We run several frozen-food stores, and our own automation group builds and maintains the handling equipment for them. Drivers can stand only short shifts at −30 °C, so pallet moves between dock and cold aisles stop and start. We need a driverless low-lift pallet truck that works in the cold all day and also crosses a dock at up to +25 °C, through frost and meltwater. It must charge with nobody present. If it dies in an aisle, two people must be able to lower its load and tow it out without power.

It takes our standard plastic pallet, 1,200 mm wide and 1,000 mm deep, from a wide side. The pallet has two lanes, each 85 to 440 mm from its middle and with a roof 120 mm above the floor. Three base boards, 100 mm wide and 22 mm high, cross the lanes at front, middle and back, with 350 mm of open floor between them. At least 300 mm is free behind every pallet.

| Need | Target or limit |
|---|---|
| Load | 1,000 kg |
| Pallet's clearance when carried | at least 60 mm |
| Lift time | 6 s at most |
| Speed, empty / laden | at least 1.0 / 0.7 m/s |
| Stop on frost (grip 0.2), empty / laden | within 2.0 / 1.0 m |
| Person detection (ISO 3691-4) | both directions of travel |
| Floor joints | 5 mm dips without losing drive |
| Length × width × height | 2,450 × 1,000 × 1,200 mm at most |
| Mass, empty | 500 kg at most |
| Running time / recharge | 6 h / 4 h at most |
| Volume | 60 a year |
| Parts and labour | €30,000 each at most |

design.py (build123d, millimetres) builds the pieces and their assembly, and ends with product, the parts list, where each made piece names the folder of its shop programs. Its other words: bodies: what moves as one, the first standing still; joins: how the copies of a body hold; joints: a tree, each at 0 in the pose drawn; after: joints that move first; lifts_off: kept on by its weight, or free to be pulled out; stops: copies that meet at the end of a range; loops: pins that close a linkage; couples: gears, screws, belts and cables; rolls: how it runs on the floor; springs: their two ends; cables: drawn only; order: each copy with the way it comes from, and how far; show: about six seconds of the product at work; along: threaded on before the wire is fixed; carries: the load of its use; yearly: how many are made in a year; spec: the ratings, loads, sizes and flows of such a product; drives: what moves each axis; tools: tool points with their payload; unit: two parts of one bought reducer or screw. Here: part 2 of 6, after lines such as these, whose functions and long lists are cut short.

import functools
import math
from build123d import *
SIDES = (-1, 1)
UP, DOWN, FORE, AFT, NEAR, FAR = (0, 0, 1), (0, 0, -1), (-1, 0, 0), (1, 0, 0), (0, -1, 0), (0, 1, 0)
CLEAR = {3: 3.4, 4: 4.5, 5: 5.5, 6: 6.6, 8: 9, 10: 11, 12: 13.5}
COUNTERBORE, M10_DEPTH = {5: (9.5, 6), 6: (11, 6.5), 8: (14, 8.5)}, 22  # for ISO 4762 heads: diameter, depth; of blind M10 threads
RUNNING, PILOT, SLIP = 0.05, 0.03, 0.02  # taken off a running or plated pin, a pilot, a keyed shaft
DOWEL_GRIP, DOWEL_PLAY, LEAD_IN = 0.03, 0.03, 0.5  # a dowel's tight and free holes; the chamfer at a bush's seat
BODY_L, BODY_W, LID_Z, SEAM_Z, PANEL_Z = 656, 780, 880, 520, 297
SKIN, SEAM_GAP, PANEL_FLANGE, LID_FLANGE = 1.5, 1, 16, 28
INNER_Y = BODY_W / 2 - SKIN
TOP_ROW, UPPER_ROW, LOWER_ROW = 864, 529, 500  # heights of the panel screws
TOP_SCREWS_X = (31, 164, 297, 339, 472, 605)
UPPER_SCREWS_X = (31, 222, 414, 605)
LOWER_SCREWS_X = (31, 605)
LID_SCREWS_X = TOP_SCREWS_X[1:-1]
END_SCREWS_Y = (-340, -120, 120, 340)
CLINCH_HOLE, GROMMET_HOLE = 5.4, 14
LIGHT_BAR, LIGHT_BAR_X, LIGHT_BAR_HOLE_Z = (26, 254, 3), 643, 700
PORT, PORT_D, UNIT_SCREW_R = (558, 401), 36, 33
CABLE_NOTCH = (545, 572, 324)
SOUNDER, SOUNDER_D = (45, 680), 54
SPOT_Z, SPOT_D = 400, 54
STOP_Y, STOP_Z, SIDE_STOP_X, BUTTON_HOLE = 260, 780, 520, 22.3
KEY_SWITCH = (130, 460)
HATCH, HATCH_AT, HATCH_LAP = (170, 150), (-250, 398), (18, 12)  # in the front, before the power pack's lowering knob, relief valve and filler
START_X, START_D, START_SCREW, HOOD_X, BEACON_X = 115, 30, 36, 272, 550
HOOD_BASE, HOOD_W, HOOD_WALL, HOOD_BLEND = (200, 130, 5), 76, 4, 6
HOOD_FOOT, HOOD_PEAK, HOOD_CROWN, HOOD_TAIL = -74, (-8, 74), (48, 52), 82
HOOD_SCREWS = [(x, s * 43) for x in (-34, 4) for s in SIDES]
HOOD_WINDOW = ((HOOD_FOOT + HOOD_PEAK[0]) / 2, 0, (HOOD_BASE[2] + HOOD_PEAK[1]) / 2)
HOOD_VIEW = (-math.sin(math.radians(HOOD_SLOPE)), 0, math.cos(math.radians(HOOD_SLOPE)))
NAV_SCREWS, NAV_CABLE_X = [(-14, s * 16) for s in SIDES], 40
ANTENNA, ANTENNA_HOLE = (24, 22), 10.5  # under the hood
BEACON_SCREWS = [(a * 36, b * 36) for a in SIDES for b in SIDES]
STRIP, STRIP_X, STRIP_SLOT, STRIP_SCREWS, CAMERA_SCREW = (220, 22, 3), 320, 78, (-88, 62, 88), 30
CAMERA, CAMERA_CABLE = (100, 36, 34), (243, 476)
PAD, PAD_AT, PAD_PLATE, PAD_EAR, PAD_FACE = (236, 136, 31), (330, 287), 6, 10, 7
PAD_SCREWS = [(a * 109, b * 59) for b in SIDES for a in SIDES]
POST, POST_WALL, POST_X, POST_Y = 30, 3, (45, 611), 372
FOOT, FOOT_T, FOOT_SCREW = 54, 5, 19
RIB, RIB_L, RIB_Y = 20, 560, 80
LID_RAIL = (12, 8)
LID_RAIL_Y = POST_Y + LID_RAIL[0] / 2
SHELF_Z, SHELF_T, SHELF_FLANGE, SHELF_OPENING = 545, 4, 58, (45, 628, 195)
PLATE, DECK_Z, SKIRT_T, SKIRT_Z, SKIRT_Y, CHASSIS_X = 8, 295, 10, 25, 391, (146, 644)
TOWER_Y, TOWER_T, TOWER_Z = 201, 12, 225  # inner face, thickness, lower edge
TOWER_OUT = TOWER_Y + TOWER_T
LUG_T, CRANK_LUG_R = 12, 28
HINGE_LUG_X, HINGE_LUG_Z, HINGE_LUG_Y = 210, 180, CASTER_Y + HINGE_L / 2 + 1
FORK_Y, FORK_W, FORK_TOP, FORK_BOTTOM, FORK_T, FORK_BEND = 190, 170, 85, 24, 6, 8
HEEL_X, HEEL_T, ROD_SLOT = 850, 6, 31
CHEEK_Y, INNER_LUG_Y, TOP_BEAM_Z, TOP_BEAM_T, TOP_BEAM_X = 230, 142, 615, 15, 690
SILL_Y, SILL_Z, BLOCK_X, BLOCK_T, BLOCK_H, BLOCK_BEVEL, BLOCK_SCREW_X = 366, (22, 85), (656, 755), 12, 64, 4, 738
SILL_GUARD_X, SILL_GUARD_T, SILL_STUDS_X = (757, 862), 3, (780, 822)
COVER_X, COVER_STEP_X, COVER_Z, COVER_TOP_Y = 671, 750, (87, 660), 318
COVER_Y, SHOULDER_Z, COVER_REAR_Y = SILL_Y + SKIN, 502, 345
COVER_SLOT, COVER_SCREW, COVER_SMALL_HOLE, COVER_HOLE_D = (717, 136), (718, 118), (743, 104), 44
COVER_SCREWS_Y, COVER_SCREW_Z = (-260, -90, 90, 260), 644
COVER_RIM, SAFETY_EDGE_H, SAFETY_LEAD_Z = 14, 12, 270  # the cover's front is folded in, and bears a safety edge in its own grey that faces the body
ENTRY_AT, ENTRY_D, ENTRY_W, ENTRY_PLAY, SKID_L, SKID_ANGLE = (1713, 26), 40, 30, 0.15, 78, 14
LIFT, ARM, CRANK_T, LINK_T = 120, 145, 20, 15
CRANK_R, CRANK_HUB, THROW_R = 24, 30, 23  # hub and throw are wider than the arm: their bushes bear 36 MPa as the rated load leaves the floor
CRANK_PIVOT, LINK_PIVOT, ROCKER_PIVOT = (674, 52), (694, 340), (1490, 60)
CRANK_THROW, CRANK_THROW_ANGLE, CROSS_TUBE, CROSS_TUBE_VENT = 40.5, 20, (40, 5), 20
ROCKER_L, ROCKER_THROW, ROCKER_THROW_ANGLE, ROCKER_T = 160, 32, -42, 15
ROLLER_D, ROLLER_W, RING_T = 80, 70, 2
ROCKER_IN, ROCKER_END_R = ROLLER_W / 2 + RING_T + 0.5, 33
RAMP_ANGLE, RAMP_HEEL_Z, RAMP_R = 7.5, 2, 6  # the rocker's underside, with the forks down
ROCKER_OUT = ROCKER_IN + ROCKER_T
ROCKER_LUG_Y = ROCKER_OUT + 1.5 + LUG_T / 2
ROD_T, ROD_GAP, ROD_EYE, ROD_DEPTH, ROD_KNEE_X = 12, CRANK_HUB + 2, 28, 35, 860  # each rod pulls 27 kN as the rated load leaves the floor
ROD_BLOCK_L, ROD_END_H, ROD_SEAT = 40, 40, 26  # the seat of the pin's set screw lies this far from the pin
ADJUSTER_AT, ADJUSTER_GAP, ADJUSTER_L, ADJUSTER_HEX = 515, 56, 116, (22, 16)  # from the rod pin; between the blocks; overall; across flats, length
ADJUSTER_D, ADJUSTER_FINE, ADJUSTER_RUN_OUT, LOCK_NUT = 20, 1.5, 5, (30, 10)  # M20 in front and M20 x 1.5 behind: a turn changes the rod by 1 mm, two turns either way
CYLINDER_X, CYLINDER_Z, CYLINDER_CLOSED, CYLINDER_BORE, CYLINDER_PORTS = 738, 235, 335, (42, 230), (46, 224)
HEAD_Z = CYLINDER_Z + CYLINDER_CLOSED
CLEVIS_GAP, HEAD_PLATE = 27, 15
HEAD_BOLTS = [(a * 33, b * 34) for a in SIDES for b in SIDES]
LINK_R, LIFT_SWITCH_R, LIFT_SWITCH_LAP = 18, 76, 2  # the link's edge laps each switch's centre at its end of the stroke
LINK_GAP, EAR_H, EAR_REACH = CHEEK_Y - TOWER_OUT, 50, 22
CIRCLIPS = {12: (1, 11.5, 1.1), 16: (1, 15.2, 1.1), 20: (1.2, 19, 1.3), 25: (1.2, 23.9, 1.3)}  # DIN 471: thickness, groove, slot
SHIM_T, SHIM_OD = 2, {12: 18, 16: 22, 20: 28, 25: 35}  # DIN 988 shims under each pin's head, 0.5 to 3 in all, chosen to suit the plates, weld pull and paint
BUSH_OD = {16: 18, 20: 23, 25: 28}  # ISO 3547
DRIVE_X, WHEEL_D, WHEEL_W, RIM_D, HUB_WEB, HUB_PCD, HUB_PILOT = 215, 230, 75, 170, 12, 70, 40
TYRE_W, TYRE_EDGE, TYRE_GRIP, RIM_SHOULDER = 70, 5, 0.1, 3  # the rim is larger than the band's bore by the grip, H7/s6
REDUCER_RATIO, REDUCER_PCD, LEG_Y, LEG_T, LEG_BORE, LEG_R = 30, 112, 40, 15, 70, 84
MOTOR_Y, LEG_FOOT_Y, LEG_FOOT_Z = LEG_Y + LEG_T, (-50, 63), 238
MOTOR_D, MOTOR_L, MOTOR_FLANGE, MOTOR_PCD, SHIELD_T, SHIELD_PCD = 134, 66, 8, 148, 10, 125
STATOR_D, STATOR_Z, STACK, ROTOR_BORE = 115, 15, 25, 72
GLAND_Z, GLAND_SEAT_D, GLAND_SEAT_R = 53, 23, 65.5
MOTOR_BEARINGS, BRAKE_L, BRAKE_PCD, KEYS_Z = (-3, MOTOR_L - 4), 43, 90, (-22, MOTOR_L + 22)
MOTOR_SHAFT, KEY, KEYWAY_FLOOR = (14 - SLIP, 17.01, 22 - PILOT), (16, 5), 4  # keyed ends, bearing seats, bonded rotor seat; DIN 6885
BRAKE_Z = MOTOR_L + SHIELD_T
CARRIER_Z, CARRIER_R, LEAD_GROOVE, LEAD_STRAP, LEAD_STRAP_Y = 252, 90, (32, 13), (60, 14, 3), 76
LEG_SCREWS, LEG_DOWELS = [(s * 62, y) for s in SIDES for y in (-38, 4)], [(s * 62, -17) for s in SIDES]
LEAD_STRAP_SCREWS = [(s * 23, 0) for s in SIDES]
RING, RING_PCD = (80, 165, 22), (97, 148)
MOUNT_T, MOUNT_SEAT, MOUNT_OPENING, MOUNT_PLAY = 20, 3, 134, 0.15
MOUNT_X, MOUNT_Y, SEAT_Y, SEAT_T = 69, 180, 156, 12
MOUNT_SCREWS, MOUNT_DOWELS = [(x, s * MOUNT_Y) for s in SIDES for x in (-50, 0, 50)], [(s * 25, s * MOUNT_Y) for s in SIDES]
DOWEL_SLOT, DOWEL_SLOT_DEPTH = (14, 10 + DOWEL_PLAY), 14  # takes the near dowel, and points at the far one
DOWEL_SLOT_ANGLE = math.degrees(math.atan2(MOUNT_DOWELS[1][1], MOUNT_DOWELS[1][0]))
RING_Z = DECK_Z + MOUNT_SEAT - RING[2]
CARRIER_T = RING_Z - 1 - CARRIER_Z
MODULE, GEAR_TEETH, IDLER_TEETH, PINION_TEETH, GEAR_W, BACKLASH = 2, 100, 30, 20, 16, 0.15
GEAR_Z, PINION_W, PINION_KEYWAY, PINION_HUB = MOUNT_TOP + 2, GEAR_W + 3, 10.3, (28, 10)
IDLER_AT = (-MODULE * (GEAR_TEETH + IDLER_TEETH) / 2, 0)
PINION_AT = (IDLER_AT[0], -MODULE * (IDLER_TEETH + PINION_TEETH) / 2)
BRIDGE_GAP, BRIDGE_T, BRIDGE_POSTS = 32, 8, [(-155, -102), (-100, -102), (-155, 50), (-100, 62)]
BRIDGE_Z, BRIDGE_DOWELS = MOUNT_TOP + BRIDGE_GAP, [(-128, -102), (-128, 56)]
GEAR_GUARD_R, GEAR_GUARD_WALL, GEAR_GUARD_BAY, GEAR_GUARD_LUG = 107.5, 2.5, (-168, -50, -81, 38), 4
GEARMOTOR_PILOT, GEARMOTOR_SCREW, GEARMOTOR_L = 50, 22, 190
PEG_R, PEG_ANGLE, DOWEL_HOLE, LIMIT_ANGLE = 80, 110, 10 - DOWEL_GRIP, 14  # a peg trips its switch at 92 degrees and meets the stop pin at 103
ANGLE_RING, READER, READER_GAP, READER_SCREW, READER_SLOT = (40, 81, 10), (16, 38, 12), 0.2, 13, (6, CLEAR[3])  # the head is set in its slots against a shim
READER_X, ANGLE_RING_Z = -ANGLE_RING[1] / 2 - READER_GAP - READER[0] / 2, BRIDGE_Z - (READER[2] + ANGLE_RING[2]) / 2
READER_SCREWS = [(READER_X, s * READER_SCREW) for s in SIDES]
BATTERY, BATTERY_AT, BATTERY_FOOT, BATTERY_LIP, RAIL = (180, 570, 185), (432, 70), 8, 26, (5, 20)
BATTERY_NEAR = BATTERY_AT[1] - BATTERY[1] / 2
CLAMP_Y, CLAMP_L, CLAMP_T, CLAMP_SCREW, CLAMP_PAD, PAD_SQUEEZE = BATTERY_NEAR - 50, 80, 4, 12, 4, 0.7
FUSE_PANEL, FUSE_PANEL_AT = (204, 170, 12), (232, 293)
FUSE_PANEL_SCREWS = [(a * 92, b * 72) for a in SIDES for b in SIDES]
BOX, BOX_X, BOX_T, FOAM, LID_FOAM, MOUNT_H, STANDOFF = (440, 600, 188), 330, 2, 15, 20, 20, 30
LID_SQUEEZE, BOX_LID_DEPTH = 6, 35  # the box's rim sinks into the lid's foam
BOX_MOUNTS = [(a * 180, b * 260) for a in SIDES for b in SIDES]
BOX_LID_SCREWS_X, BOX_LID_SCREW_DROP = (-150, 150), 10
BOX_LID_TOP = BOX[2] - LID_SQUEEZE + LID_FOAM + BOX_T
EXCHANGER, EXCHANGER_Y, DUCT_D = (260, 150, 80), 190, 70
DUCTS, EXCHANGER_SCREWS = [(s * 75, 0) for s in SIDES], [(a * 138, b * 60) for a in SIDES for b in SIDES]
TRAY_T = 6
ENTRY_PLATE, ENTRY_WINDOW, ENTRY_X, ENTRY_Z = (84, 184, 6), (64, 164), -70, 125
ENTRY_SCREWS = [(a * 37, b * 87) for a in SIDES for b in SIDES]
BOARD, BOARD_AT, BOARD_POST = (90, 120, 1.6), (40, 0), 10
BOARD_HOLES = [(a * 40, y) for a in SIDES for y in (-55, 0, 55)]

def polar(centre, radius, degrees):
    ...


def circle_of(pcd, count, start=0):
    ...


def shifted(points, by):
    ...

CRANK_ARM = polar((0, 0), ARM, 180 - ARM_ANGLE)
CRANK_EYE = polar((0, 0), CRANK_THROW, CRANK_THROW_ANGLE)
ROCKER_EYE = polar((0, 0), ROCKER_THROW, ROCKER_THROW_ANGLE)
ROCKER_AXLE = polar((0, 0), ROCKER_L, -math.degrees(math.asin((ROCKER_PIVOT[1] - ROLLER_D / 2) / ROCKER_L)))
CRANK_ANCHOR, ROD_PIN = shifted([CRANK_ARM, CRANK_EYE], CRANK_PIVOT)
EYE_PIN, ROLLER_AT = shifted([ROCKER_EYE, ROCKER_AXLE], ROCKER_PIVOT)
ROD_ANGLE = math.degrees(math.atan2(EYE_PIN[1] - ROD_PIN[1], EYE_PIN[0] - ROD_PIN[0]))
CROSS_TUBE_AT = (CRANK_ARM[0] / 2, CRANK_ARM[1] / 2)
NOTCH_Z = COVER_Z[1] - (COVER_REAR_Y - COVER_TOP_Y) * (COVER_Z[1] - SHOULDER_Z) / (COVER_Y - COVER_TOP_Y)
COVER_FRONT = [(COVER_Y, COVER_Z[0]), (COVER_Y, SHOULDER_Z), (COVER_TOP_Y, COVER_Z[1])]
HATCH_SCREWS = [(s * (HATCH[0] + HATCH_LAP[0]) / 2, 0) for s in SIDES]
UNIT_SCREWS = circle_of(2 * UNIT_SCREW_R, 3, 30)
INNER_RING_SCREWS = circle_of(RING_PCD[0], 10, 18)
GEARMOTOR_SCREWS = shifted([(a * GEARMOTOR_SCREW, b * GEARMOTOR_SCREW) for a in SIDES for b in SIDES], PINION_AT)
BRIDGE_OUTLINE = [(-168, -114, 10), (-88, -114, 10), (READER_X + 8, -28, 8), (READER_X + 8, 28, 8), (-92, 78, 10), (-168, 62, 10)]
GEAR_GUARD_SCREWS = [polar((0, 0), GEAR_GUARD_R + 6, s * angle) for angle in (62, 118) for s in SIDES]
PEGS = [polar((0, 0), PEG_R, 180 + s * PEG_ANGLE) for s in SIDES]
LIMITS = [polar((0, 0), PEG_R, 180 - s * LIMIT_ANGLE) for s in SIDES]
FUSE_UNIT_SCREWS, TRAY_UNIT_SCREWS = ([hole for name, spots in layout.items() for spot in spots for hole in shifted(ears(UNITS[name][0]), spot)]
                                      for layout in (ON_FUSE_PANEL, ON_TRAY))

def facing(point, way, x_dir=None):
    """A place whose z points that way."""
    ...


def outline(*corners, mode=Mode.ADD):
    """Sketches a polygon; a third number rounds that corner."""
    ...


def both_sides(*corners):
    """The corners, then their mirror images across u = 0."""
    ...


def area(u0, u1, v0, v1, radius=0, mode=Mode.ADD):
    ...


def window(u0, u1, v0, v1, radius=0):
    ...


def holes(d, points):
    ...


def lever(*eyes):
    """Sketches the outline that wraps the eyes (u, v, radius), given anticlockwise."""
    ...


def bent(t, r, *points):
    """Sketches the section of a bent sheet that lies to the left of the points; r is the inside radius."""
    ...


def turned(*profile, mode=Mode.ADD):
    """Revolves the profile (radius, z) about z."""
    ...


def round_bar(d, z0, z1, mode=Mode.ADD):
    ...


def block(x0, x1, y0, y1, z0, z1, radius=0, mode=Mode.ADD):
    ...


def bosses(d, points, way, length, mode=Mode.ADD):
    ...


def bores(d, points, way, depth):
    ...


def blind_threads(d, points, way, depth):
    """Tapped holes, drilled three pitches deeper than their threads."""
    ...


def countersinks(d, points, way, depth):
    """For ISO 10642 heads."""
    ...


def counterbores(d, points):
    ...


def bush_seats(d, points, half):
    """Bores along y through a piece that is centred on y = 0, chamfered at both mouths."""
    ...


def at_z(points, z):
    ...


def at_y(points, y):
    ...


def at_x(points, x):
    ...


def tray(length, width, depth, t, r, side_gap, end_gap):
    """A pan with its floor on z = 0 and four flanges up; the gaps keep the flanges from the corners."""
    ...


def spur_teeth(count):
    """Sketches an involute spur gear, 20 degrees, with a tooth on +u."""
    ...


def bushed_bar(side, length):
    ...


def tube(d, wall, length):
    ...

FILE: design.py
def make_sill_guard():
    with BuildPart() as guard:
        with BuildSketch(Plane.XZ):
            area(*SILL_GUARD_X, *SILL_Z, 2)
            holes(6, [(stud, sum(SILL_Z) / 2) for stud in SILL_STUDS_X])
        extrude(amount=SILL_GUARD_T / 2, both=True)
    return guard.part


def make_lift_cover():
    """Its sides are slit, and the rear part is set in to clear the side plates. Its front rim stays 15 from the body."""
    bottom, top = COVER_Z
    slit, rear = COVER_STEP_X + SKIN, HEEL_X - SKIN
    slope_y = COVER_TOP_Y + 0.85 * (COVER_REAR_Y - COVER_TOP_Y)
    sections = [(COVER_X + 2 * SKIN, COVER_STEP_X, COVER_FRONT[:2]),
                (COVER_STEP_X, slit, [(slope_y, top - 0.85 * (top - NOTCH_Z))]),
                (slit, rear, [(COVER_REAR_Y, bottom), (COVER_REAR_Y, NOTCH_Z)])]
    corners = [Vector(corner) for corner in at_x(both_sides(*COVER_FRONT), 0)]
    edges = [b - a for a, b in zip(corners, corners[1:])]
    mitres = [0, *[COVER_RIM * math.tan(math.radians(a.get_angle(b) / 2)) + 1 for a, b in zip(edges, edges[1:])], 0]
    with BuildPart() as cover:
        for start, end, side in sections:
            with BuildSketch(Plane.YZ.offset(start)):
                bent(SKIN, SKIN, *both_sides(*side, (COVER_TOP_Y, top)))
            extrude(amount=end - start)
        for corner, edge, before, after in zip(corners, edges, mitres, mitres[1:]):
            with BuildSketch(Plane(corner, AFT, edge).offset(before)):
                bent(SKIN, SKIN, (COVER_X + 3 * SKIN, 0), (COVER_X, 0), (COVER_X, -COVER_RIM))
            extrude(amount=edge.length - before - after)
        with BuildSketch(Plane.XZ):
            bent(SKIN, SKIN, (HEEL_X + SKIN, COVER_SCREW_Z - 10), (HEEL_X + SKIN, top), (rear - 10, top))
        extrude(amount=COVER_TOP_Y - 8, both=True)
        bores(COVER_HOLE_D, at_z(shifted(HEAD_BOLTS, (CYLINDER_X, 0)), top), DOWN, SKIN)
        bores(CLEAR[5], [(HEEL_X, y, COVER_SCREW_Z) for y in COVER_SCREWS_Y], AFT, SKIN)
        with BuildSketch(Plane.XZ):
            with Locations(COVER_SLOT):
                SlotOverall(42, 16)
            with Locations(COVER_SCREW):
                Circle(CLEAR[5] / 2)
            with Locations(COVER_SMALL_HOLE):
                Circle(2)
        extrude(amount=COVER_Y, both=True, mode=Mode.SUBTRACT)
    return cover.part


def make_cover_step():
    inside = COVER_Y - SKIN
    with BuildPart() as step:
        with BuildSketch(Plane.YZ):
            outline((COVER_REAR_Y - 4, COVER_Z[0]), (inside, COVER_Z[0]), (inside, SHOULDER_Z - 0.5), (COVER_REAR_Y - SKIN, NOTCH_Z - 0.5), (COVER_REAR_Y - 4, NOTCH_Z - 0.5))
        extrude(amount=SKIN / 2, both=True)
    return step.part


# ---------------------------------------------------------------- Lift linkage


def crank_blank(arm_t=CRANK_HUB):
    with BuildPart() as blank:
        with BuildSketch(Plane.XZ):
            lever((*CRANK_ARM, CRANK_R), (0, 0, CRANK_R))
        extrude(amount=arm_t / 2, both=True)
        with BuildSketch(Plane.XZ):
            lever((0, 0, CRANK_R), (*CRANK_EYE, THROW_R))
        extrude(amount=CRANK_HUB / 2, both=True)
    return blank.part


def make_bell_crank():
    """The arm is milled thinner, to pass between tower and crank lug."""
    with BuildPart() as crank:
        add(crank_blank(CRANK_T))
        bores(CROSS_TUBE_VENT, at_y([CROSS_TUBE_AT], -CRANK_T / 2), FAR, CRANK_T)
        bush_seats(BUSH_OD[25], [CRANK_ARM], CRANK_T / 2)
        bush_seats(BUSH_OD[25], [(0, 0), CRANK_EYE], CRANK_HUB / 2)
    return crank.part


def make_cross_tube():
    return tube(*CROSS_TUBE, 2 * FORK_Y - CRANK_T)


def make_crank_shaft():
    """Each crank has its own, which goes in from outside through sill, cheek and inner lug."""
    r, end = (25 - RUNNING) / 2, INNER_LUG_Y - 3 - SILL_Y
    with BuildPart() as shaft:
        turned((0, end), (r - 1, end), (r, end + 3), (r, -0.8), (r - 0.8, 0), (0, 0))
        blind_threads(10, [(0, 0, 0)], DOWN, M10_DEPTH)
    return shaft.part


def sleeve(outer, bore, length):
    r, b = outer / 2, bore / 2
    with BuildPart() as ring:
        turned((b + 0.5, 0), (r - 0.5, 0), (r, 0.5), (r, length - 0.5), (r - 0.5, length), (b + 0.5, length), (b, length - 0.5), (b, 0.5))
    return ring.part


def make_crank_spacer():
    return sleeve(31, 25.5, FORK_Y - CRANK_HUB / 2 - INNER_LUG_Y - LUG_T - 0.5)


def along_rod(distance, above=0):
    """A point on or over the line of the rod's pull, from its front pin."""
    return polar(polar(ROD_PIN, distance, ROD_ANGLE), above, ROD_ANGLE + 90)


def rod_end(start, end):
    """The four corners of a bar's end, where it laps its block."""
    return [along_rod(distance, s * ROD_END_H / 2) for distance, s in ((start, -1), (end, -1), (end, 1), (start, 1))]


def make_rod_bar():
    """One of the two sides of a rod's front part. It dips under the heel and stays inside the fork's section.
    A set screw behind the pin, where the eye bears little, keeps the pin from turning."""
    (x, z), end, seat = ROD_PIN, ADJUSTER_AT - ADJUSTER_GAP / 2, polar(ROD_PIN, ROD_SEAT, 45)
    with BuildPart() as bar:
        with BuildSketch(Plane.XZ):
            outline((x - 22, z - 18, 22), (ROD_KNEE_X - 50, FORK_BOTTOM, 150), *rod_end(end - ROD_BLOCK_L, end), (ROD_KNEE_X - 10, FORK_BOTTOM + ROD_DEPTH, 150),
                    (*polar(seat, 10, -45), 10), (*polar(seat, 9, 135), 8), (x - 22, z + 25, 20))
            holes(25, [ROD_PIN])
        extrude(amount=ROD_T / 2, both=True)
        bores(5, at_y([seat], 0), (-1, 0, -1), ROD_SEAT)
    return bar.part


def make_tail_bar():
    """One of the two sides of a rod's rear part. It tapers to pass under the rocker's pin."""
    start, butt = ADJUSTER_AT + ADJUSTER_GAP / 2, EYE_PIN[0] - ROD_EYE / 2
    corners = rod_end(start, start + ROD_BLOCK_L)
    with BuildPart() as bar:
        with BuildSketch(Plane.XZ):
            outline(*corners[:2], (butt, EYE_PIN[1] - 10), (butt, EYE_PIN[1] + 9), *corners[2:])
        extrude(amount=ROD_T / 2, both=True)
    return bar.part


def make_rod_block():
    """Is welded between two bars, and tapped for the adjusting screw; the face for its lock nut lies on z = 0."""
    with BuildPart() as nut:
        block(-ROD_GAP / 2, ROD_GAP / 2, -ROD_GAP / 2, ROD_GAP / 2, -ROD_BLOCK_L, 0)
        round_bar(ADJUSTER_D, -ROD_BLOCK_L, 0, Mode.SUBTRACT)
    return nut.part


def make_rod_screw():
    """Sets its fork's lowered height: a sixth of a turn is 1.3 mm at the roller. It is turned from below, with the robot on stands."""
    r, half = ADJUSTER_D / 2, ADJUSTER_L / 2
    with BuildPart() as screw:
        turned((0, -half), (r - 2, -half), (r, 2 - half), (r, half - 2), (r - 2, half), (0, half))
        hexagon(ADJUSTER_HEX[0], -ADJUSTER_HEX[1] / 2, ADJUSTER_HEX[1] / 2)
    return screw.part


def make_rod_eye():
    return bushed_bar(ROD_EYE, 2 * ROCKER_IN - 2)


def make_rocker_plate():
    """On the way out its underside lifts it over a base board, and hands the board's edge to the roller at 18 degrees."""
    tread = ROLLER_D / 2
    heel = (ROCKER_AXLE[0] - math.sqrt(tread**2 - (tread - RAMP_HEEL_Z)**2), RAMP_HEEL_Z + RAMP_R - ROCKER_PIVOT[1])
    toe = polar(heel, (FORK_BOTTOM - RAMP_HEEL_Z) / math.sin(math.radians(RAMP_ANGLE)), 180 - RAMP_ANGLE)
    with BuildPart() as plate:
        with BuildSketch(Plane.XZ):
            lever((0, 0, 18), (*toe, RAMP_R), (*heel, RAMP_R), (*ROCKER_AXLE, ROCKER_END_R))
            holes(16, [ROCKER_EYE])
            holes(20, [ROCKER_AXLE])
        extrude(amount=ROCKER_T / 2, both=True)
        bush_seats(BUSH_OD[20], [(0, 0)], ROCKER_T / 2)
    return plate.part


def make_rocker_web():
    with BuildPart() as web:
        with BuildSketch():
            Rectangle(40, 2 * ROCKER_IN)
        extrude(amount=LUG_T / 2, both=True)
    return web.part


def make_upper_link():
    with BuildPart() as link:
        with BuildSketch(Plane.XZ):
            lever((*CRANK_ARM, LINK_R), (0, 0, LINK_R))
        extrude(amount=LINK_T / 2, both=True)
        bush_seats(BUSH_OD[16], [CRANK_ARM, (0, 0)], LINK_T / 2)
    return link.part


def make_head_plate():
    with BuildPart() as plate:
        with BuildSketch():
            RectangleRounded(96, 98, 8)
            holes(10, HEAD_BOLTS)
        extrude(amount=HEAD_PLATE)
    return plate.part


def make_head_lug():
    with BuildPart() as lug:
        with BuildSketch(Plane.XZ):
            outline(*both_sides((20, -20, 18), (20, TOP_BEAM_Z - HEAD_PLATE - HEAD_Z)))
            holes(20, [(0, 0)])
        extrude(amount=LUG_T / 2, both=True)
    return lug.part


def clevis_pin(d, grip, play=RUNNING):
    """The grip begins at z = 0. Shims lie between it and the head, and a DIN 471 circlip sits beyond it."""
    _, groove, slot = CIRCLIPS[d]
    r, head, near, seat = (d - play) / 2, d / 2 + 3, -grip - 0.2, SHIM_T
    end = near - slot - 3
    with BuildPart() as pin:
        turned((0, end), (r - 0.8, end), (r, end + 0.8), (r, near - slot), (groove / 2, near - slot), (groove / 2, near), (r, near), (r, seat - 1.5),
               (r - 0.4, seat - 1.5), (r - 0.4, seat), (head, seat), (head, seat + 3.2), (head - 0.8, seat + 4), (0, seat + 4))
    return pin.part


CRANK_GRIP, ROD_GRIP = CRANK_T + 2 + LUG_T + TOWER_T, ROD_GAP + 2 * ROD_T
CYLINDER_GRIP, ENTRY_GRIP = CLEVIS_GAP + 2 * LUG_T, ENTRY_W + 2 + 2 * FORK_T
LINK_GRIP, HINGE_GRIP = LINK_GAP + 2 * LUG_T, HINGE_LUG_Y + LUG_T - TOWER_Y


def make_crank_pin():
    return clevis_pin(25, CRANK_GRIP)


def make_rod_pin():
    return clevis_pin(25, ROD_GRIP)


def make_link_pin():
    return clevis_pin(16, LINK_GRIP)


def make_hinge_pin():
    return clevis_pin(16, HINGE_GRIP)


def make_eye_pin():
    return clevis_pin(16, 2 * ROCKER_OUT)


def make_roller_axle():
    return clevis_pin(20, 2 * ROCKER_OUT)


def make_cylinder_pin():
    return clevis_pin(20, CYLINDER_GRIP)


def make_entry_axle():
    return clevis_pin(12, ENTRY_GRIP, ENTRY_PLAY)


def make_rocker_pin():
    r, half = (20 - RUNNING) / 2, FORK_W / 2
    with BuildPart() as pin:
        turned((0, -half), (r - 1, -half), (r, 1 - half), (r, half - 1), (r - 1, half), (0, half))
        bores(5, [(0, -10, ROCKER_LUG_Y)], FAR, 20)
    return pin.part


def make_entry_roller():
    return sleeve(ENTRY_D, 12, ENTRY_W)


# ---------------------------------------------------------------- Drive module


def make_wheel_hub():
    """The tyre is pressed on as far as the shoulder, which keeps it from the leg."""
    r, half, seat = (RIM_D + TYRE_GRIP) / 2, WHEEL_W / 2, TYRE_W / 2
    web, shoulder, inside = HUB_WEB - half, RIM_D / 2 + RIM_SHOULDER, RIM_D / 2 - 7
    with BuildPart() as hub:
        turned((HUB_PILOT / 2, -half), (r - 1, -half), (r, -seat), (r, seat), (shoulder, seat), (shoulder, half - 0.5), (shoulder - 0.5, half), (inside, half), (inside, web),
               (HUB_PILOT / 2 + 1, web), (HUB_PILOT / 2, web - 1))
        bores(CLEAR[10], at_z(circle_of(HUB_PCD, 5, 90), -half), UP, HUB_WEB)
    return hub.part


def make_wheel_leg():
    """Drawn about the wheel's axle, with -y up. A 6 mm fillet on each side joins it to its foot."""
    with BuildPart() as leg:
        with BuildSketch():
            area(-LEG_R, LEG_R, WHEEL_D / 2 - LEG_FOOT_Z, 0)
            Circle(LEG_R)
            holes(LEG_BORE, [(0, 0)])
            holes(6, circle_of(MOTOR_PCD, 6))
        extrude(amount=LEG_T)
        countersinks(8, at_z(circle_of(REDUCER_PCD, 6, 30), LEG_T), DOWN, LEG_T)
    return leg.part


def foot_blank(t=LEG_T):
    with BuildPart() as blank:
        block(-LEG_R, LEG_R, *LEG_FOOT_Y, 0, t, 6)
    return blank.part


def make_leg_foot():
    """Lies over the tyre, and shields the motor's leads from it. Its top is milled square to the leg after welding."""
    t = CARRIER_Z - LEG_FOOT_Z
    with BuildPart() as foot:
        add(foot_blank(t))
        bores(CLEAR[10], at_z(LEG_SCREWS, 0), UP, t)
        bores(8 + DOWEL_PLAY, at_z(LEG_DOWELS, 0), UP, t)
    return foot.part


def make_motor_housing():
    pilot, seat, wall = (LEG_BORE - PILOT) / 2, MOTOR_BEARINGS[0], MOTOR_BEARINGS[0] + 10
    with BuildPart() as housing:
        turned((14.5, -5), (pilot - 0.6, -5), (pilot, -4.4), (pilot, 0), (LEG_R - 3, 0), (LEG_R - 3, MOTOR_FLANGE), (MOTOR_D / 2, MOTOR_FLANGE), (MOTOR_D / 2, MOTOR_L),
               (STATOR_D / 2 + 0.6, MOTOR_L), (STATOR_D / 2, MOTOR_L - 0.6), (STATOR_D / 2, STATOR_Z), (STATOR_D / 2 - 2.5, STATOR_Z), (STATOR_D / 2 - 2.5, wall),
               (18, wall), (17.5, wall - 0.5), (17.5, seat), (14.5, seat))
        bores(CLEAR[6], at_z(circle_of(MOTOR_PCD, 6), 0), UP, MOTOR_FLANGE)
        blind_threads(4, at_z(circle_of(SHIELD_PCD, 6), MOTOR_L), DOWN, 12)
        bores(16, [(0, -MOTOR_D / 2, GLAND_Z)], FAR, 14)  # M16 x 1.5 for the gland, which opens into the room behind the windings
        bores(GLAND_SEAT_D, [(0, -GLAND_SEAT_R, GLAND_Z)], NEAR, 5)
    return housing.part


def make_end_shield():
    spigot, seat = (STATOR_D - PILOT) / 2, MOTOR_BEARINGS[1]
    with BuildPart() as shield:
        turned((18, seat), (spigot - 0.6, seat), (spigot, seat + 0.6), (spigot, MOTOR_L), (MOTOR_D / 2, MOTOR_L), (MOTOR_D / 2, BRAKE_Z - 0.6), (MOTOR_D / 2 - 0.6, BRAKE_Z),
               (14.5, BRAKE_Z), (14.5, seat + 10.2), (17.5, seat + 10.2), (17.5, seat + 0.5))
        bores(CLEAR[4], at_z(circle_of(SHIELD_PCD, 6), MOTOR_L), UP, SHIELD_T)
        bores(5, at_z(circle_of(BRAKE_PCD, 3, 90), seat), UP, BRAKE_Z - seat)
    return shield.part


def make_motor_shaft():
    (front, rear), tail = MOTOR_BEARINGS, BRAKE_Z + BRAKE_L
    stub, seat, hub = (d / 2 for d in MOTOR_SHAFT)
    with BuildPart() as shaft:
        turned((0, -35), (stub - 0.5, -35), (stub, -34.5), (stub, 5 - LEG_T), (seat - 0.5, 5 - LEG_T), (seat, 5.5 - LEG_T), (seat, front + 10), (11, front + 10), (11, STATOR_Z - 6),
               (13, STATOR_Z - 6), (13, STATOR_Z - 2), (hub, STATOR_Z - 2), (hub, rear - 0.5), (hub - 0.5, rear), (seat, rear), (seat, rear + 9.5), (seat - 0.5, rear + 10),
               (stub, rear + 10), (stub, tail - 2), (4.99, tail - 2), (4.99, tail + 11.5), (4.5, tail + 12), (0, tail + 12))
        with BuildSketch(Plane.XZ.offset(-KEYWAY_FLOOR)):
            with Locations(*[(0, z) for z in KEYS_Z]):
                SlotOverall(*KEY, rotation=90)
        extrude(amount=-4, mode=Mode.SUBTRACT)
    return shaft.part


def make_rotor_hub():
    return sleeve(ROTOR_BORE - RUNNING, 22, STACK + 4)


def make_carrier_disc():
    pilot, face = (RING[0] - PILOT) / 2, RING_Z - CARRIER_Z
    with BuildPart() as disc:
        turned((33, 0), (CARRIER_R, 0), (CARRIER_R, CARRIER_T), (56, CARRIER_T), (56, face), (pilot, face), (pilot, face + 3.2), (pilot - 0.8, face + 4), (30, face + 4), (30, 3))
        block(-LEAD_GROOVE[0] / 2, LEAD_GROOVE[0] / 2, 0, CARRIER_R, 0, LEAD_GROOVE[1], mode=Mode.SUBTRACT)  # for the motor's leads
        bores(5, at_z(INNER_RING_SCREWS, 0), UP, face)
        bores(10, at_z(LEG_SCREWS, 0), UP, CARRIER_T)
        bores(8 - DOWEL_GRIP, at_z(LEG_DOWELS, 0), UP, CARRIER_T)
        blind_threads(4, at_z(shifted(LEAD_STRAP_SCREWS, (0, LEAD_STRAP_Y)), 0), UP, 10)
    return disc.part


def make_lead_strap():
    with BuildPart() as strap:
        with BuildSketch():
            RectangleRounded(*LEAD_STRAP[:2], 3)
            holes(CLEAR[4], LEAD_STRAP_SCREWS)
        extrude(amount=LEAD_STRAP[2])
    return strap.part


def mount_blank():
    edge = MOUNT_Y + 18
    with BuildPart() as mount:
        with BuildSketch():
            outline((-170, -118, 12), (-MOUNT_X, -edge, 12), (MOUNT_X, -edge, 12), (114, -60, 60), (114, 60, 60), (MOUNT_X, edge, 12), (-MOUNT_X, edge, 12), (-170, 66, 12))
            holes(MOUNT_OPENING, [(0, 0)])
            holes(CLEAR[10], MOUNT_SCREWS)
            holes(10 + DOWEL_PLAY, MOUNT_DOWELS[1:])
            holes(DOWEL_HOLE, BRIDGE_DOWELS)
            holes(12, [IDLER_AT])
            holes(8, BRIDGE_POSTS)
            holes(5, circle_of(RING_PCD[1], 10) + GEAR_GUARD_SCREWS)
        extrude(amount=MOUNT_T)
    return mount.part


def make_mount_plate():
    """Is of steel, so that it shrinks with deck, bearing and gears in the cold. One dowel places it and the other, in a slot, clocks it."""
    with BuildPart() as mount:
        add(mount_blank())
        round_bar(RING[1] + MOUNT_PLAY, 0, MOUNT_SEAT, Mode.SUBTRACT)
        with BuildSketch():
            with Locations(MOUNT_DOWELS[0]):
                SlotOverall(*DOWEL_SLOT, rotation=DOWEL_SLOT_ANGLE)
        extrude(amount=DOWEL_SLOT_DEPTH, mode=Mode.SUBTRACT)
    return mount.part


def make_steering_gear():
    pilot, face, spigot = (RING[0] - PILOT) / 2, RING_Z + RING[2] - GEAR_Z, (ANGLE_RING[0] - RUNNING) / 2
    seat, top = ANGLE_RING_Z - GEAR_Z, ANGLE_RING_Z + ANGLE_RING[2] - GEAR_Z
    with BuildPart() as gear:
        with BuildSketch():
            spur_teeth(GEAR_TEETH)
            holes(100, [(0, 0)])
        extrude(amount=GEAR_W)
        turned((17, face - 4), (pilot - 0.8, face - 4), (pilot, face - 3.2), (pilot, face), (56, face), (56, GEAR_W), (35, GEAR_W), (35, seat), (spigot, seat),
               (spigot, top - 0.5), (spigot - 0.5, top), (16, top), (16, face - 3))
        counterbores(5, at_z(INNER_RING_SCREWS, GEAR_W))
        bores(DOWEL_HOLE, at_z(PEGS, 0), UP, GEAR_W)
    return gear.part


def make_idler_gear():
    r = BUSH_OD[16] / 2
    with BuildPart() as gear:
        with BuildSketch():
            spur_teeth(IDLER_TEETH)
        extrude(amount=LINK_T)
        turned((0, 0), (r + LEAD_IN, 0), (r, LEAD_IN), (r, LINK_T - LEAD_IN), (r + LEAD_IN, LINK_T), (0, LINK_T), mode=Mode.SUBTRACT)
    return gear.part


def make_steering_pinion():
    top = PINION_W + PINION_HUB[1]
    with BuildPart() as gear:
        with BuildSketch():
            spur_teeth(PINION_TEETH)
        extrude(amount=PINION_W)
        round_bar(PINION_HUB[0], PINION_W, top)
        round_bar(16, 0, top, Mode.SUBTRACT)
        block(0, PINION_KEYWAY, -KEY[1] / 2, KEY[1] / 2, 0, top, mode=Mode.SUBTRACT)  # DIN 6885 keyway
        bores(5, [(0, 0, top - PINION_HUB[1] / 2)], FORE, PINION_HUB[0])  # for the set screw
    return gear.part


def bridge_blank():
    with BuildPart() as bridge:
        with BuildSketch():
            outline(*BRIDGE_OUTLINE)
            holes(GEARMOTOR_PILOT, [PINION_AT])
            holes(CLEAR[8], BRIDGE_POSTS)
            holes(10 + DOWEL_PLAY, BRIDGE_DOWELS)
            holes(CLEAR[5], GEARMOTOR_SCREWS)
            holes(DOWEL_HOLE, [(-PEG_R, 0)])
            holes(12, LIMITS)  # M12 x 1
        extrude(amount=BRIDGE_T)
    return bridge.part


def make_steering_bridge():
    with BuildPart() as bridge:
        add(bridge_blank())
        with BuildSketch():
            with Locations(*READER_SCREWS):
                SlotOverall(*READER_SLOT)
        extrude(amount=BRIDGE_T, mode=Mode.SUBTRACT)
    return bridge.part


def guard_half(side):
    """Keeps fingers and falling frost out of the steering gears. The halves part round the motor's leads; the bridge closes the rest of the roof."""
    (x0, x1, y0, y1), wall, ceiling = GEAR_GUARD_BAY, GEAR_GUARD_WALL, BRIDGE_GAP + 0.5
    with BuildPart() as guard:
        bosses(16, at_z(GEAR_GUARD_SCREWS, 0), UP, GEAR_GUARD_LUG)
        bores(CLEAR[5], at_z(GEAR_GUARD_SCREWS, 0), UP, GEAR_GUARD_LUG)
        for inset, high, mode in ((0, ceiling + wall, Mode.ADD), (wall, ceiling, Mode.SUBTRACT)):
            with BuildSketch():
                Circle(GEAR_GUARD_R - inset)
                area(x0 + inset, x1, y0 + inset, y1 - inset, 12 - inset)
            extrude(amount=high, mode=mode)
        with BuildSketch(Plane.XY.offset(BRIDGE_GAP - 0.5)):
            outline(*BRIDGE_OUTLINE)
            offset(amount=0.5)
            area(READER_X - 5, READER_X + 5, 28, 56, 2)  # for the reader's lead
            Circle(20)  # for the motor's leads
        extrude(amount=2 * wall, mode=Mode.SUBTRACT)
        split(bisect_by=Plane.YZ.offset(side * SEAM_GAP / 2), keep=Keep.TOP if side > 0 else Keep.BOTTOM)
    return guard.part


def make_pinion_guard():
    return guard_half(-1)


def make_gear_guard():
    return guard_half(1)


def make_bridge_spacer():
    return sleeve(16, CLEAR[8], BRIDGE_GAP)


# ---------------------------------------------------------------- Body frame and panels

FOOT_TOP = DECK_Z + FOOT_T


def angle_bar(leg, length):
    with BuildPart() as bar:
        with BuildSketch():
            outline((0, 0), (leg, 0), (leg, POST_WALL), (POST_WALL, POST_WALL), (POST_WALL, leg), (0, leg))
        extrude(amount=length)
    return bar.part


def make_body_post():
    return angle_bar(POST, LID_Z - SKIN - FOOT_TOP)


def make_lid_rib():
    """Steadies the lid under the camera and the beacon, and under a hand."""
    return angle_bar(RIB, RIB_L)

def make_lid_rail():
    """Ties two posts' tops, and takes the lid's screws."""
    with BuildPart() as rail:
        block(*POST_X, -LID_RAIL[0] / 2, LID_RAIL[0] / 2, -LID_RAIL[1], 0)
        bores(4, [(x, 0, 0) for x in LID_SCREWS_X], DOWN, LID_RAIL[1])
    return rail.part


def make_post_foot():
    with BuildPart() as foot:
        with BuildSketch():
            RectangleRounded(FOOT, FOOT, 4)
            holes(CLEAR[6], [(0, 0)])
        extrude(amount=FOOT_T)
    return foot.part


def rim_holes(d, side_x, end_y, z, t):
    """Holes in the four flanges of the shelf or lid, which are drawn about the body's middle."""
    for s in SIDES:
        bores(d, [(x - BODY_L / 2, s * INNER_Y, z) for x in side_x], (0, -s, 0), t)
        bores(d, [(s * (BODY_L / 2 - SKIN), y, z) for y in end_y], (-s, 0, 0), t)


def make_body_shelf():
    """Drawn upside down, as it is folded."""
    middle = BODY_L / 2
    with BuildPart() as shelf:
        tray(BODY_L - 2 * SKIN, 2 * INNER_Y, SHELF_FLANGE, SHELF_T, SHELF_T, PANEL_FLANGE + 1, 2 * SHELF_T + 1)
        with BuildSketch():
            area(SHELF_OPENING[0] - middle, SHELF_OPENING[1] - middle, -SHELF_OPENING[2], SHELF_OPENING[2], 20)
            for x, way in zip(POST_X, (1, -1)):
                for s in SIDES:
                    area(x - middle - way * 0.2, x - middle + way * (POST + 0.2), s * (POST_Y + 0.2), s * (POST_Y - POST - 0.2))
            with Locations(*shifted(BOX_MOUNTS, (BOX_X - middle, 0))):
                Circle(CLEAR[6] / 2)
        extrude(amount=SHELF_T, mode=Mode.SUBTRACT)
        rim_holes(4, UPPER_SCREWS_X, END_SCREWS_Y, SHELF_Z - UPPER_ROW, SHELF_T)
        rim_holes(4, LOWER_SCREWS_X, END_SCREWS_Y, SHELF_Z - LOWER_ROW, SHELF_T)
        bores(4, [(STRIP_X + x - middle, INNER_Y, SHELF_Z - LOWER_ROW) for x in STRIP_SCREWS], NEAR, SHELF_T)
    return shelf.part


def make_lid():
    """Drawn upside down, as it is folded; its flanges lie inside the panels."""
    middle = BODY_L / 2
    hood, beacon = (HOOD_X - middle, 0), (BEACON_X - middle, 0)
    with BuildPart() as lid:
        tray(BODY_L - 2 * SKIN, 2 * INNER_Y, LID_FLANGE, SKIN, SKIN, PANEL_FLANGE + 1, 2 * SKIN)
        rim_holes(CLINCH_HOLE, TOP_SCREWS_X, END_SCREWS_Y, LID_Z - TOP_ROW, SKIN)
        bores(CLINCH_HOLE, at_z(shifted(HOOD_SCREWS, hood) + shifted(BEACON_SCREWS, beacon), 0), UP, SKIN)
        bores(CLEAR[4], at_z(shifted(NAV_SCREWS, hood) + [(x - middle, s * LID_RAIL_Y) for x in LID_SCREWS_X for s in SIDES], 0), UP, SKIN)
        bores(GROMMET_HOLE, at_z([(hood[0] + NAV_CABLE_X, 0), beacon], 0), UP, SKIN)
        bores(ANTENNA_HOLE, [(hood[0] + ANTENNA[0], -ANTENNA[1], 0)], UP, SKIN)
        bores(START_D, [(START_X - middle, 0, 0)], UP, SKIN)
        bores(CLEAR[3], [(START_X - middle + s * START_SCREW, 0, 0) for s in SIDES], UP, SKIN)
    return lid.part


UPPER_PANEL, LOWER_PANEL = (SEAM_Z + SEAM_GAP / 2, LID_Z), (PANEL_Z, SEAM_Z - SEAM_GAP / 2)


def upper_side_blank():
    area(0, BODY_L, *UPPER_PANEL, 1)
    holes(CLEAR[4], [(x, TOP_ROW) for x in TOP_SCREWS_X] + [(x, UPPER_ROW) for x in UPPER_SCREWS_X])
    holes(8, [(LIGHT_BAR_X - 8, LIGHT_BAR_HOLE_Z)])


def make_upper_side_panel():
    with BuildPart() as panel:
        with BuildSketch(Plane.XZ):
            upper_side_blank()
        extrude(amount=SKIN / 2, both=True)
    return panel.part


def make_upper_far_panel():
    with BuildPart() as panel:
        with BuildSketch(Plane.XZ):
            upper_side_blank()
            holes(BUTTON_HOLE, [(SIDE_STOP_X, STOP_Z)])
        extrude(amount=SKIN / 2, both=True)
    return panel.part


def lower_side_blank():
    area(0, BODY_L, *LOWER_PANEL, 1)
    holes(CLEAR[4], [(x, LOWER_ROW) for x in LOWER_SCREWS_X])


def make_lower_far_panel():
    with BuildPart() as panel:
        with BuildSketch(Plane.XZ):
            lower_side_blank()
        extrude(amount=SKIN / 2, both=True)
    return panel.part


def make_lower_near_panel():
    with BuildPart() as panel:
        with BuildSketch(Plane.XZ):
            lower_side_blank()
            holes(CLEAR[4], [(STRIP_X + x, LOWER_ROW) for x in STRIP_SCREWS])
            holes(GROMMET_HOLE, [CAMERA_CABLE])
            holes(PORT_D, [PORT])
            holes(CLEAR[3], shifted(UNIT_SCREWS, PORT))
            window(*CABLE_NOTCH[:2], PANEL_Z - 5, CABLE_NOTCH[2], 2)
        extrude(amount=SKIN / 2, both=True)
    return panel.part


def end_panel(heights, rows):
    """Its face lies on x = 0 and its flanges point to +x."""
    with BuildSketch(Plane.XY.offset(heights[0])) as plan:
        bent(SKIN, SKIN, (PANEL_FLANGE, INNER_Y), (0, INNER_Y), (0, -INNER_Y), (PANEL_FLANGE, -INNER_Y))
    extrude(plan.sketch, heights[1] - heights[0])
    bores(CLEAR[4], [(0, y, z) for y in END_SCREWS_Y for z in rows], AFT, SKIN)


def unit_cutout(centre, d):
    bores(d, at_x([centre], 0), AFT, SKIN)
    bores(CLEAR[3], at_x(shifted(UNIT_SCREWS, centre), 0), AFT, SKIN)


def make_upper_front_panel():
    with BuildPart() as panel:
        end_panel(UPPER_PANEL, (TOP_ROW, UPPER_ROW))
        bores(BUTTON_HOLE, [(0, s * STOP_Y, STOP_Z) for s in SIDES], AFT, SKIN)
    return panel.part


def make_lower_front_panel():
    with BuildPart() as panel:
        end_panel(LOWER_PANEL, (LOWER_ROW,))
        unit_cutout((0, SPOT_Z), SPOT_D)
        bores(BUTTON_HOLE, at_x([KEY_SWITCH], 0), AFT, SKIN)
        with BuildSketch(Plane.YZ):
            with Locations(HATCH_AT):
                RectangleRounded(*HATCH, 10)
        extrude(amount=SKIN, mode=Mode.SUBTRACT)
        bores(CLINCH_HOLE, at_x(shifted(HATCH_SCREWS, HATCH_AT), 0), AFT, SKIN)
    return panel.part


def make_hatch():
    """Comes off without tools, so that a dead robot's load can be lowered."""
    with BuildPart() as hatch:
        with BuildSketch():
            RectangleRounded(HATCH[0] + 2 * HATCH_LAP[0], HATCH[1] + 2 * HATCH_LAP[1], 10)
            holes(CLEAR[4], HATCH_SCREWS)
        extrude(amount=SKIN)
    return hatch.part


def make_upper_rear_panel():
    with BuildPart() as panel:
        end_panel(UPPER_PANEL, (TOP_ROW, UPPER_ROW))
        unit_cutout((-SOUNDER[0], SOUNDER[1]), SOUNDER_D)
    return panel.part


def make_lower_rear_panel():
    with BuildPart() as panel:
        end_panel(LOWER_PANEL, (LOWER_ROW,))
        with BuildSketch(Plane.YZ):
            for s in SIDES:
                area(s * (TOWER_OUT - 5), s * (CHEEK_Y + 5), 325, 475, 6)  # for the upper links
            area(-130, 130, PANEL_Z - 20, 475, 12)  # for the hoses and the fork harness
        extrude(amount=SKIN, mode=Mode.SUBTRACT)
    return panel.part


def hood_fin(wall):
    """Sketches the hood's side, less the wall."""
    sill = HOOD_BASE[2]
    with BuildSketch() as side:
        with BuildLine():
            Polyline((HOOD_TAIL, sill), (HOOD_TAIL, -10), (HOOD_FOOT, -10), (HOOD_FOOT, sill), HOOD_PEAK)
            ThreePointArc(HOOD_PEAK, HOOD_CROWN, (HOOD_TAIL, sill))
        make_face()
        fillet(side.vertices().sort_by(Axis.Y)[-1], 8)
        if wall:
            offset(amount=-wall)
        window(HOOD_FOOT - 1, HOOD_TAIL + 1, -11, 0)
    add(side.sketch)


def make_hood():
    """Shields the navigation camera from drips and frost."""
    with BuildPart() as hood:
        block(-HOOD_BASE[0] / 2, HOOD_BASE[0] / 2, -HOOD_BASE[1] / 2, HOOD_BASE[1] / 2, 0, HOOD_BASE[2], 14)
        chamfer(hood.edges().group_by(Axis.Z)[-1], 1.5)
        with BuildSketch(Plane.XZ):
            hood_fin(0)
        extrude(amount=HOOD_W / 2, both=True)
        fillet([edge for edge in hood.edges() if edge.center().Z > 2 * HOOD_BASE[2] and abs(edge.center().Y) > HOOD_W / 4], HOOD_BLEND)
        with BuildSketch(Plane.XZ):
            hood_fin(HOOD_WALL)
        extrude(amount=HOOD_W / 2 - HOOD_WALL, both=True, mode=Mode.SUBTRACT)
        bores(14, at_z(HOOD_SCREWS, HOOD_BASE[2]), UP, HOOD_PEAK[1])  # flutes for the key
        bores(CLEAR[4], at_z(HOOD_SCREWS, 0), UP, HOOD_BASE[2])
        with Locations(facing(HOOD_WINDOW, HOOD_VIEW)):
            Cylinder(16, 3 * HOOD_WALL, mode=Mode.SUBTRACT)
    return hood.part


def make_camera_strip():
    with BuildPart() as strip:
        with BuildSketch():
            RectangleRounded(*STRIP[:2], 2)
            with Locations(*[(s * STRIP_SLOT, 0) for s in SIDES]):
                SlotOverall(40, CLEAR[4], mode=Mode.SUBTRACT)
        extrude(amount=STRIP[2])
        countersinks(3, [(s * CAMERA_SCREW, 0, 0) for s in SIDES], UP, STRIP[2])
    return strip.part


def make_pad_plate():
    with BuildPart() as plate:
        with BuildSketch():
            RectangleRounded(PAD[0] + 8, PAD[1] + 8, 3)
            holes(CLEAR[5], PAD_SCREWS[:2])
            holes(5, PAD_SCREWS[2:])
        extrude(amount=PAD_PLATE)
    return plate.part


# ---------------------------------------------------------------- Supply and electronics


def make_battery_rail():
    """Guides the battery in and holds it fore and aft; it is welded on its outer side only."""
    with BuildPart() as rail:
        block(-RAIL[0] / 2, RAIL[0] / 2, -BATTERY[1] / 2, BATTERY[1] / 2, 0, RAIL[1])
    return rail.part


CLAMP_LIP_Y, CLAMP_LIP_Z = BATTERY_NEAR - 2 - CLAMP_Y, BATTERY_FOOT + CLAMP_PAD - PAD_SQUEEZE


def make_battery_clamp():
    """Drawn about its screws; the battery's near foot slides under its padded lip."""
    t, knee = CLAMP_T, CLAMP_LIP_Y - 16
    with BuildPart() as clamp:
        with BuildSketch(Plane.YZ):
            bent(t, t, (-14, 0), (knee - 1.5 * CLAMP_LIP_Z, 0), (knee, CLAMP_LIP_Z), (CLAMP_LIP_Y, CLAMP_LIP_Z))
        extrude(amount=CLAMP_L / 2, both=True)
        bores(CLEAR[8], [(s * CLAMP_SCREW, 0, 0) for s in SIDES], UP, t)
    return clamp.part


def make_clamp_pad():
    with BuildPart() as pad:
        block(-CLAMP_L / 2, CLAMP_L / 2, -12, 0, -CLAMP_PAD, 0)
    return pad.part


def make_fuse_panel():
    with BuildPart() as panel:
        with BuildSketch():
            RectangleRounded(*FUSE_PANEL[:2], 6)
            holes(CLEAR[6], FUSE_PANEL_SCREWS)
            holes(4, FUSE_UNIT_SCREWS)
        extrude(amount=FUSE_PANEL[2])
    return panel.part


def make_electronics_box():
    """The bonded liners close its corner seams."""
    length, width, height = BOX
    wide, long = ENTRY_WINDOW[0] / 2, ENTRY_WINDOW[1] / 2
    with BuildPart() as box:
        tray(length, width, height, BOX_T, BOX_T, 2 * BOX_T + 0.5, 2 * BOX_T + 0.5)
        block(ENTRY_X - wide, ENTRY_X + wide, -long, long, 0, BOX_T, 6, Mode.SUBTRACT)
        bores(CLINCH_HOLE, at_z(shifted(ENTRY_SCREWS, (ENTRY_X, 0)), 0), UP, BOX_T)
        bores(CLEAR[6], at_z(BOX_MOUNTS, 0), UP, BOX_T)
        with BuildSketch(Plane.YZ.offset(-length / 2)):
            area(-long, long, ENTRY_Z - wide, ENTRY_Z + wide, 6)
            with Locations(*[(y, ENTRY_Z + z) for z, y in ENTRY_SCREWS]):
                Circle(CLINCH_HOLE / 2)
        extrude(amount=BOX_T, mode=Mode.SUBTRACT)
        for s in SIDES:
            bores(CLINCH_HOLE, [(x, s * width / 2, height - BOX_LID_SCREW_DROP) for x in BOX_LID_SCREWS_X], (0, -s, 0), BOX_T)
    return box.part


def make_box_lid():
    """Drawn upside down, as it is folded."""
    length, width = BOX[0] + 2 * BOX_T + 1, BOX[1] + 2 * BOX_T
    with BuildPart() as lid:
        tray(length, width, BOX_LID_DEPTH, BOX_T, BOX_T, 2 * BOX_T + 0.5, 2 * BOX_T + 0.5)
        bores(CLEAR[4], [(x, -width / 2, BOX_LID_TOP - BOX[2] + BOX_LID_SCREW_DROP) for x in BOX_LID_SCREWS_X], FAR, width)
        bores(DUCT_D, at_z(shifted(DUCTS, (0, -EXCHANGER_Y)), 0), UP, BOX_T)
        bores(CLINCH_HOLE, at_z(shifted(EXCHANGER_SCREWS, (0, -EXCHANGER_Y)), 0), UP, BOX_T)
    return lid.part


LINER_L, LINER_W, LINER_H = BOX[0] - 2 * BOX_T, BOX[1] - 2 * BOX_T, BOX[2] - LID_SQUEEZE - BOX_T - FOAM


def make_floor_liner():
    with BuildPart() as liner:
        with BuildSketch():
            Rectangle(LINER_L - 2 * BOX_T, LINER_W - 2 * BOX_T)
            window(ENTRY_X - ENTRY_PLATE[0] / 2 - 2, ENTRY_X + ENTRY_PLATE[0] / 2 + 2, -ENTRY_PLATE[1] / 2 - 2, ENTRY_PLATE[1] / 2 + 2, 4)
            holes(16, BOX_MOUNTS)
        extrude(amount=FOAM)
    return liner.part


def make_lid_liner():
    """Is the lid's gasket too."""
    with BuildPart() as liner:
        with BuildSketch():
            Rectangle(BOX[0], BOX[1] - 1)
            holes(DUCT_D, shifted(DUCTS, (0, EXCHANGER_Y)))
            holes(16, shifted(EXCHANGER_SCREWS, (0, EXCHANGER_Y)))
        extrude(amount=LID_FOAM)
    return liner.part


def make_side_liner():
    with BuildPart() as liner:
        with BuildSketch(Plane.XZ):
            Rectangle(LINER_L - 2 * FOAM, LINER_H, align=(Align.CENTER, Align.MIN))
            for x in BOX_LID_SCREWS_X:
                window(x - 5, x + 5, LINER_H - BOX_LID_SCREW_DROP, LINER_H + 5, 2)  # for the lid's nuts
        extrude(amount=FOAM / 2, both=True)
    return liner.part


def end_liner(with_window):
    middle = ENTRY_Z - BOX_T - FOAM
    with BuildPart() as liner:
        with BuildSketch(Plane.YZ):
            Rectangle(LINER_W, LINER_H, align=(Align.CENTER, Align.MIN))
            if with_window:
                window(-ENTRY_PLATE[1] / 2 - 2, ENTRY_PLATE[1] / 2 + 2, middle - ENTRY_PLATE[0] / 2 - 2, middle + ENTRY_PLATE[0] / 2 + 2, 4)
        extrude(amount=FOAM / 2, both=True)
    return liner.part


def make_front_liner():
    return end_liner(True)


def make_rear_liner():
    return end_liner(False)


def make_mounting_plate():
    """Spreads the drives' heat into the box's air."""
    with BuildPart() as plate:
        with BuildSketch():
            RectangleRounded(LINER_L - 2 * FOAM - 10, LINER_W - 2 * FOAM - 10, 8)
            window(ENTRY_X - ENTRY_WINDOW[0] / 2, ENTRY_X + ENTRY_WINDOW[0] / 2, -ENTRY_WINDOW[1] / 2, ENTRY_WINDOW[1] / 2, 6)
            holes(CLEAR[6], BOX_MOUNTS)
            holes(4, TRAY_UNIT_SCREWS)
            holes(3, shifted(BOARD_HOLES, BOARD_AT))
        extrude(amount=TRAY_T)
    return plate.part


def make_output_board():
    """Reads the box's thermistor and switches the heater, the lowering valve and the lamps."""
    with BuildPart() as board:
        with BuildSketch():
            Rectangle(*BOARD[:2])
            holes(3.2, BOARD_HOLES)
        extrude(amount=BOARD[2])
    return board.part


# ---------------------------------------------------------------- Standard parts

CAP_HEAD = {3: 5.5, 4: 7, 5: 8.5, 6: 10, 8: 13, 10: 16}
BUTTON_HEAD = {3: (5.7, 1.65), 4: (7.6, 2.2), 5: (9.5, 2.75), 10: (17.5, 5.5)}
HEXAGON = {3: (5.5, 2), 6: (10, 4), 8: (13, 5.3), 10: (16, 6.4)}  # across flats, head height
SOCKET = {3: 2.5, 4: 3, 5: 4, 6: 5, 8: 6, 10: 8, 12: 8}


def hexagon(across_flats, z0, z1, mode=Mode.ADD):
    with BuildSketch(Plane.XY.offset(z0)) as plan:
        RegularPolygon(across_flats / 2, 6, major_radius=False)
    extrude(plan.sketch, z1 - z0, mode=mode)
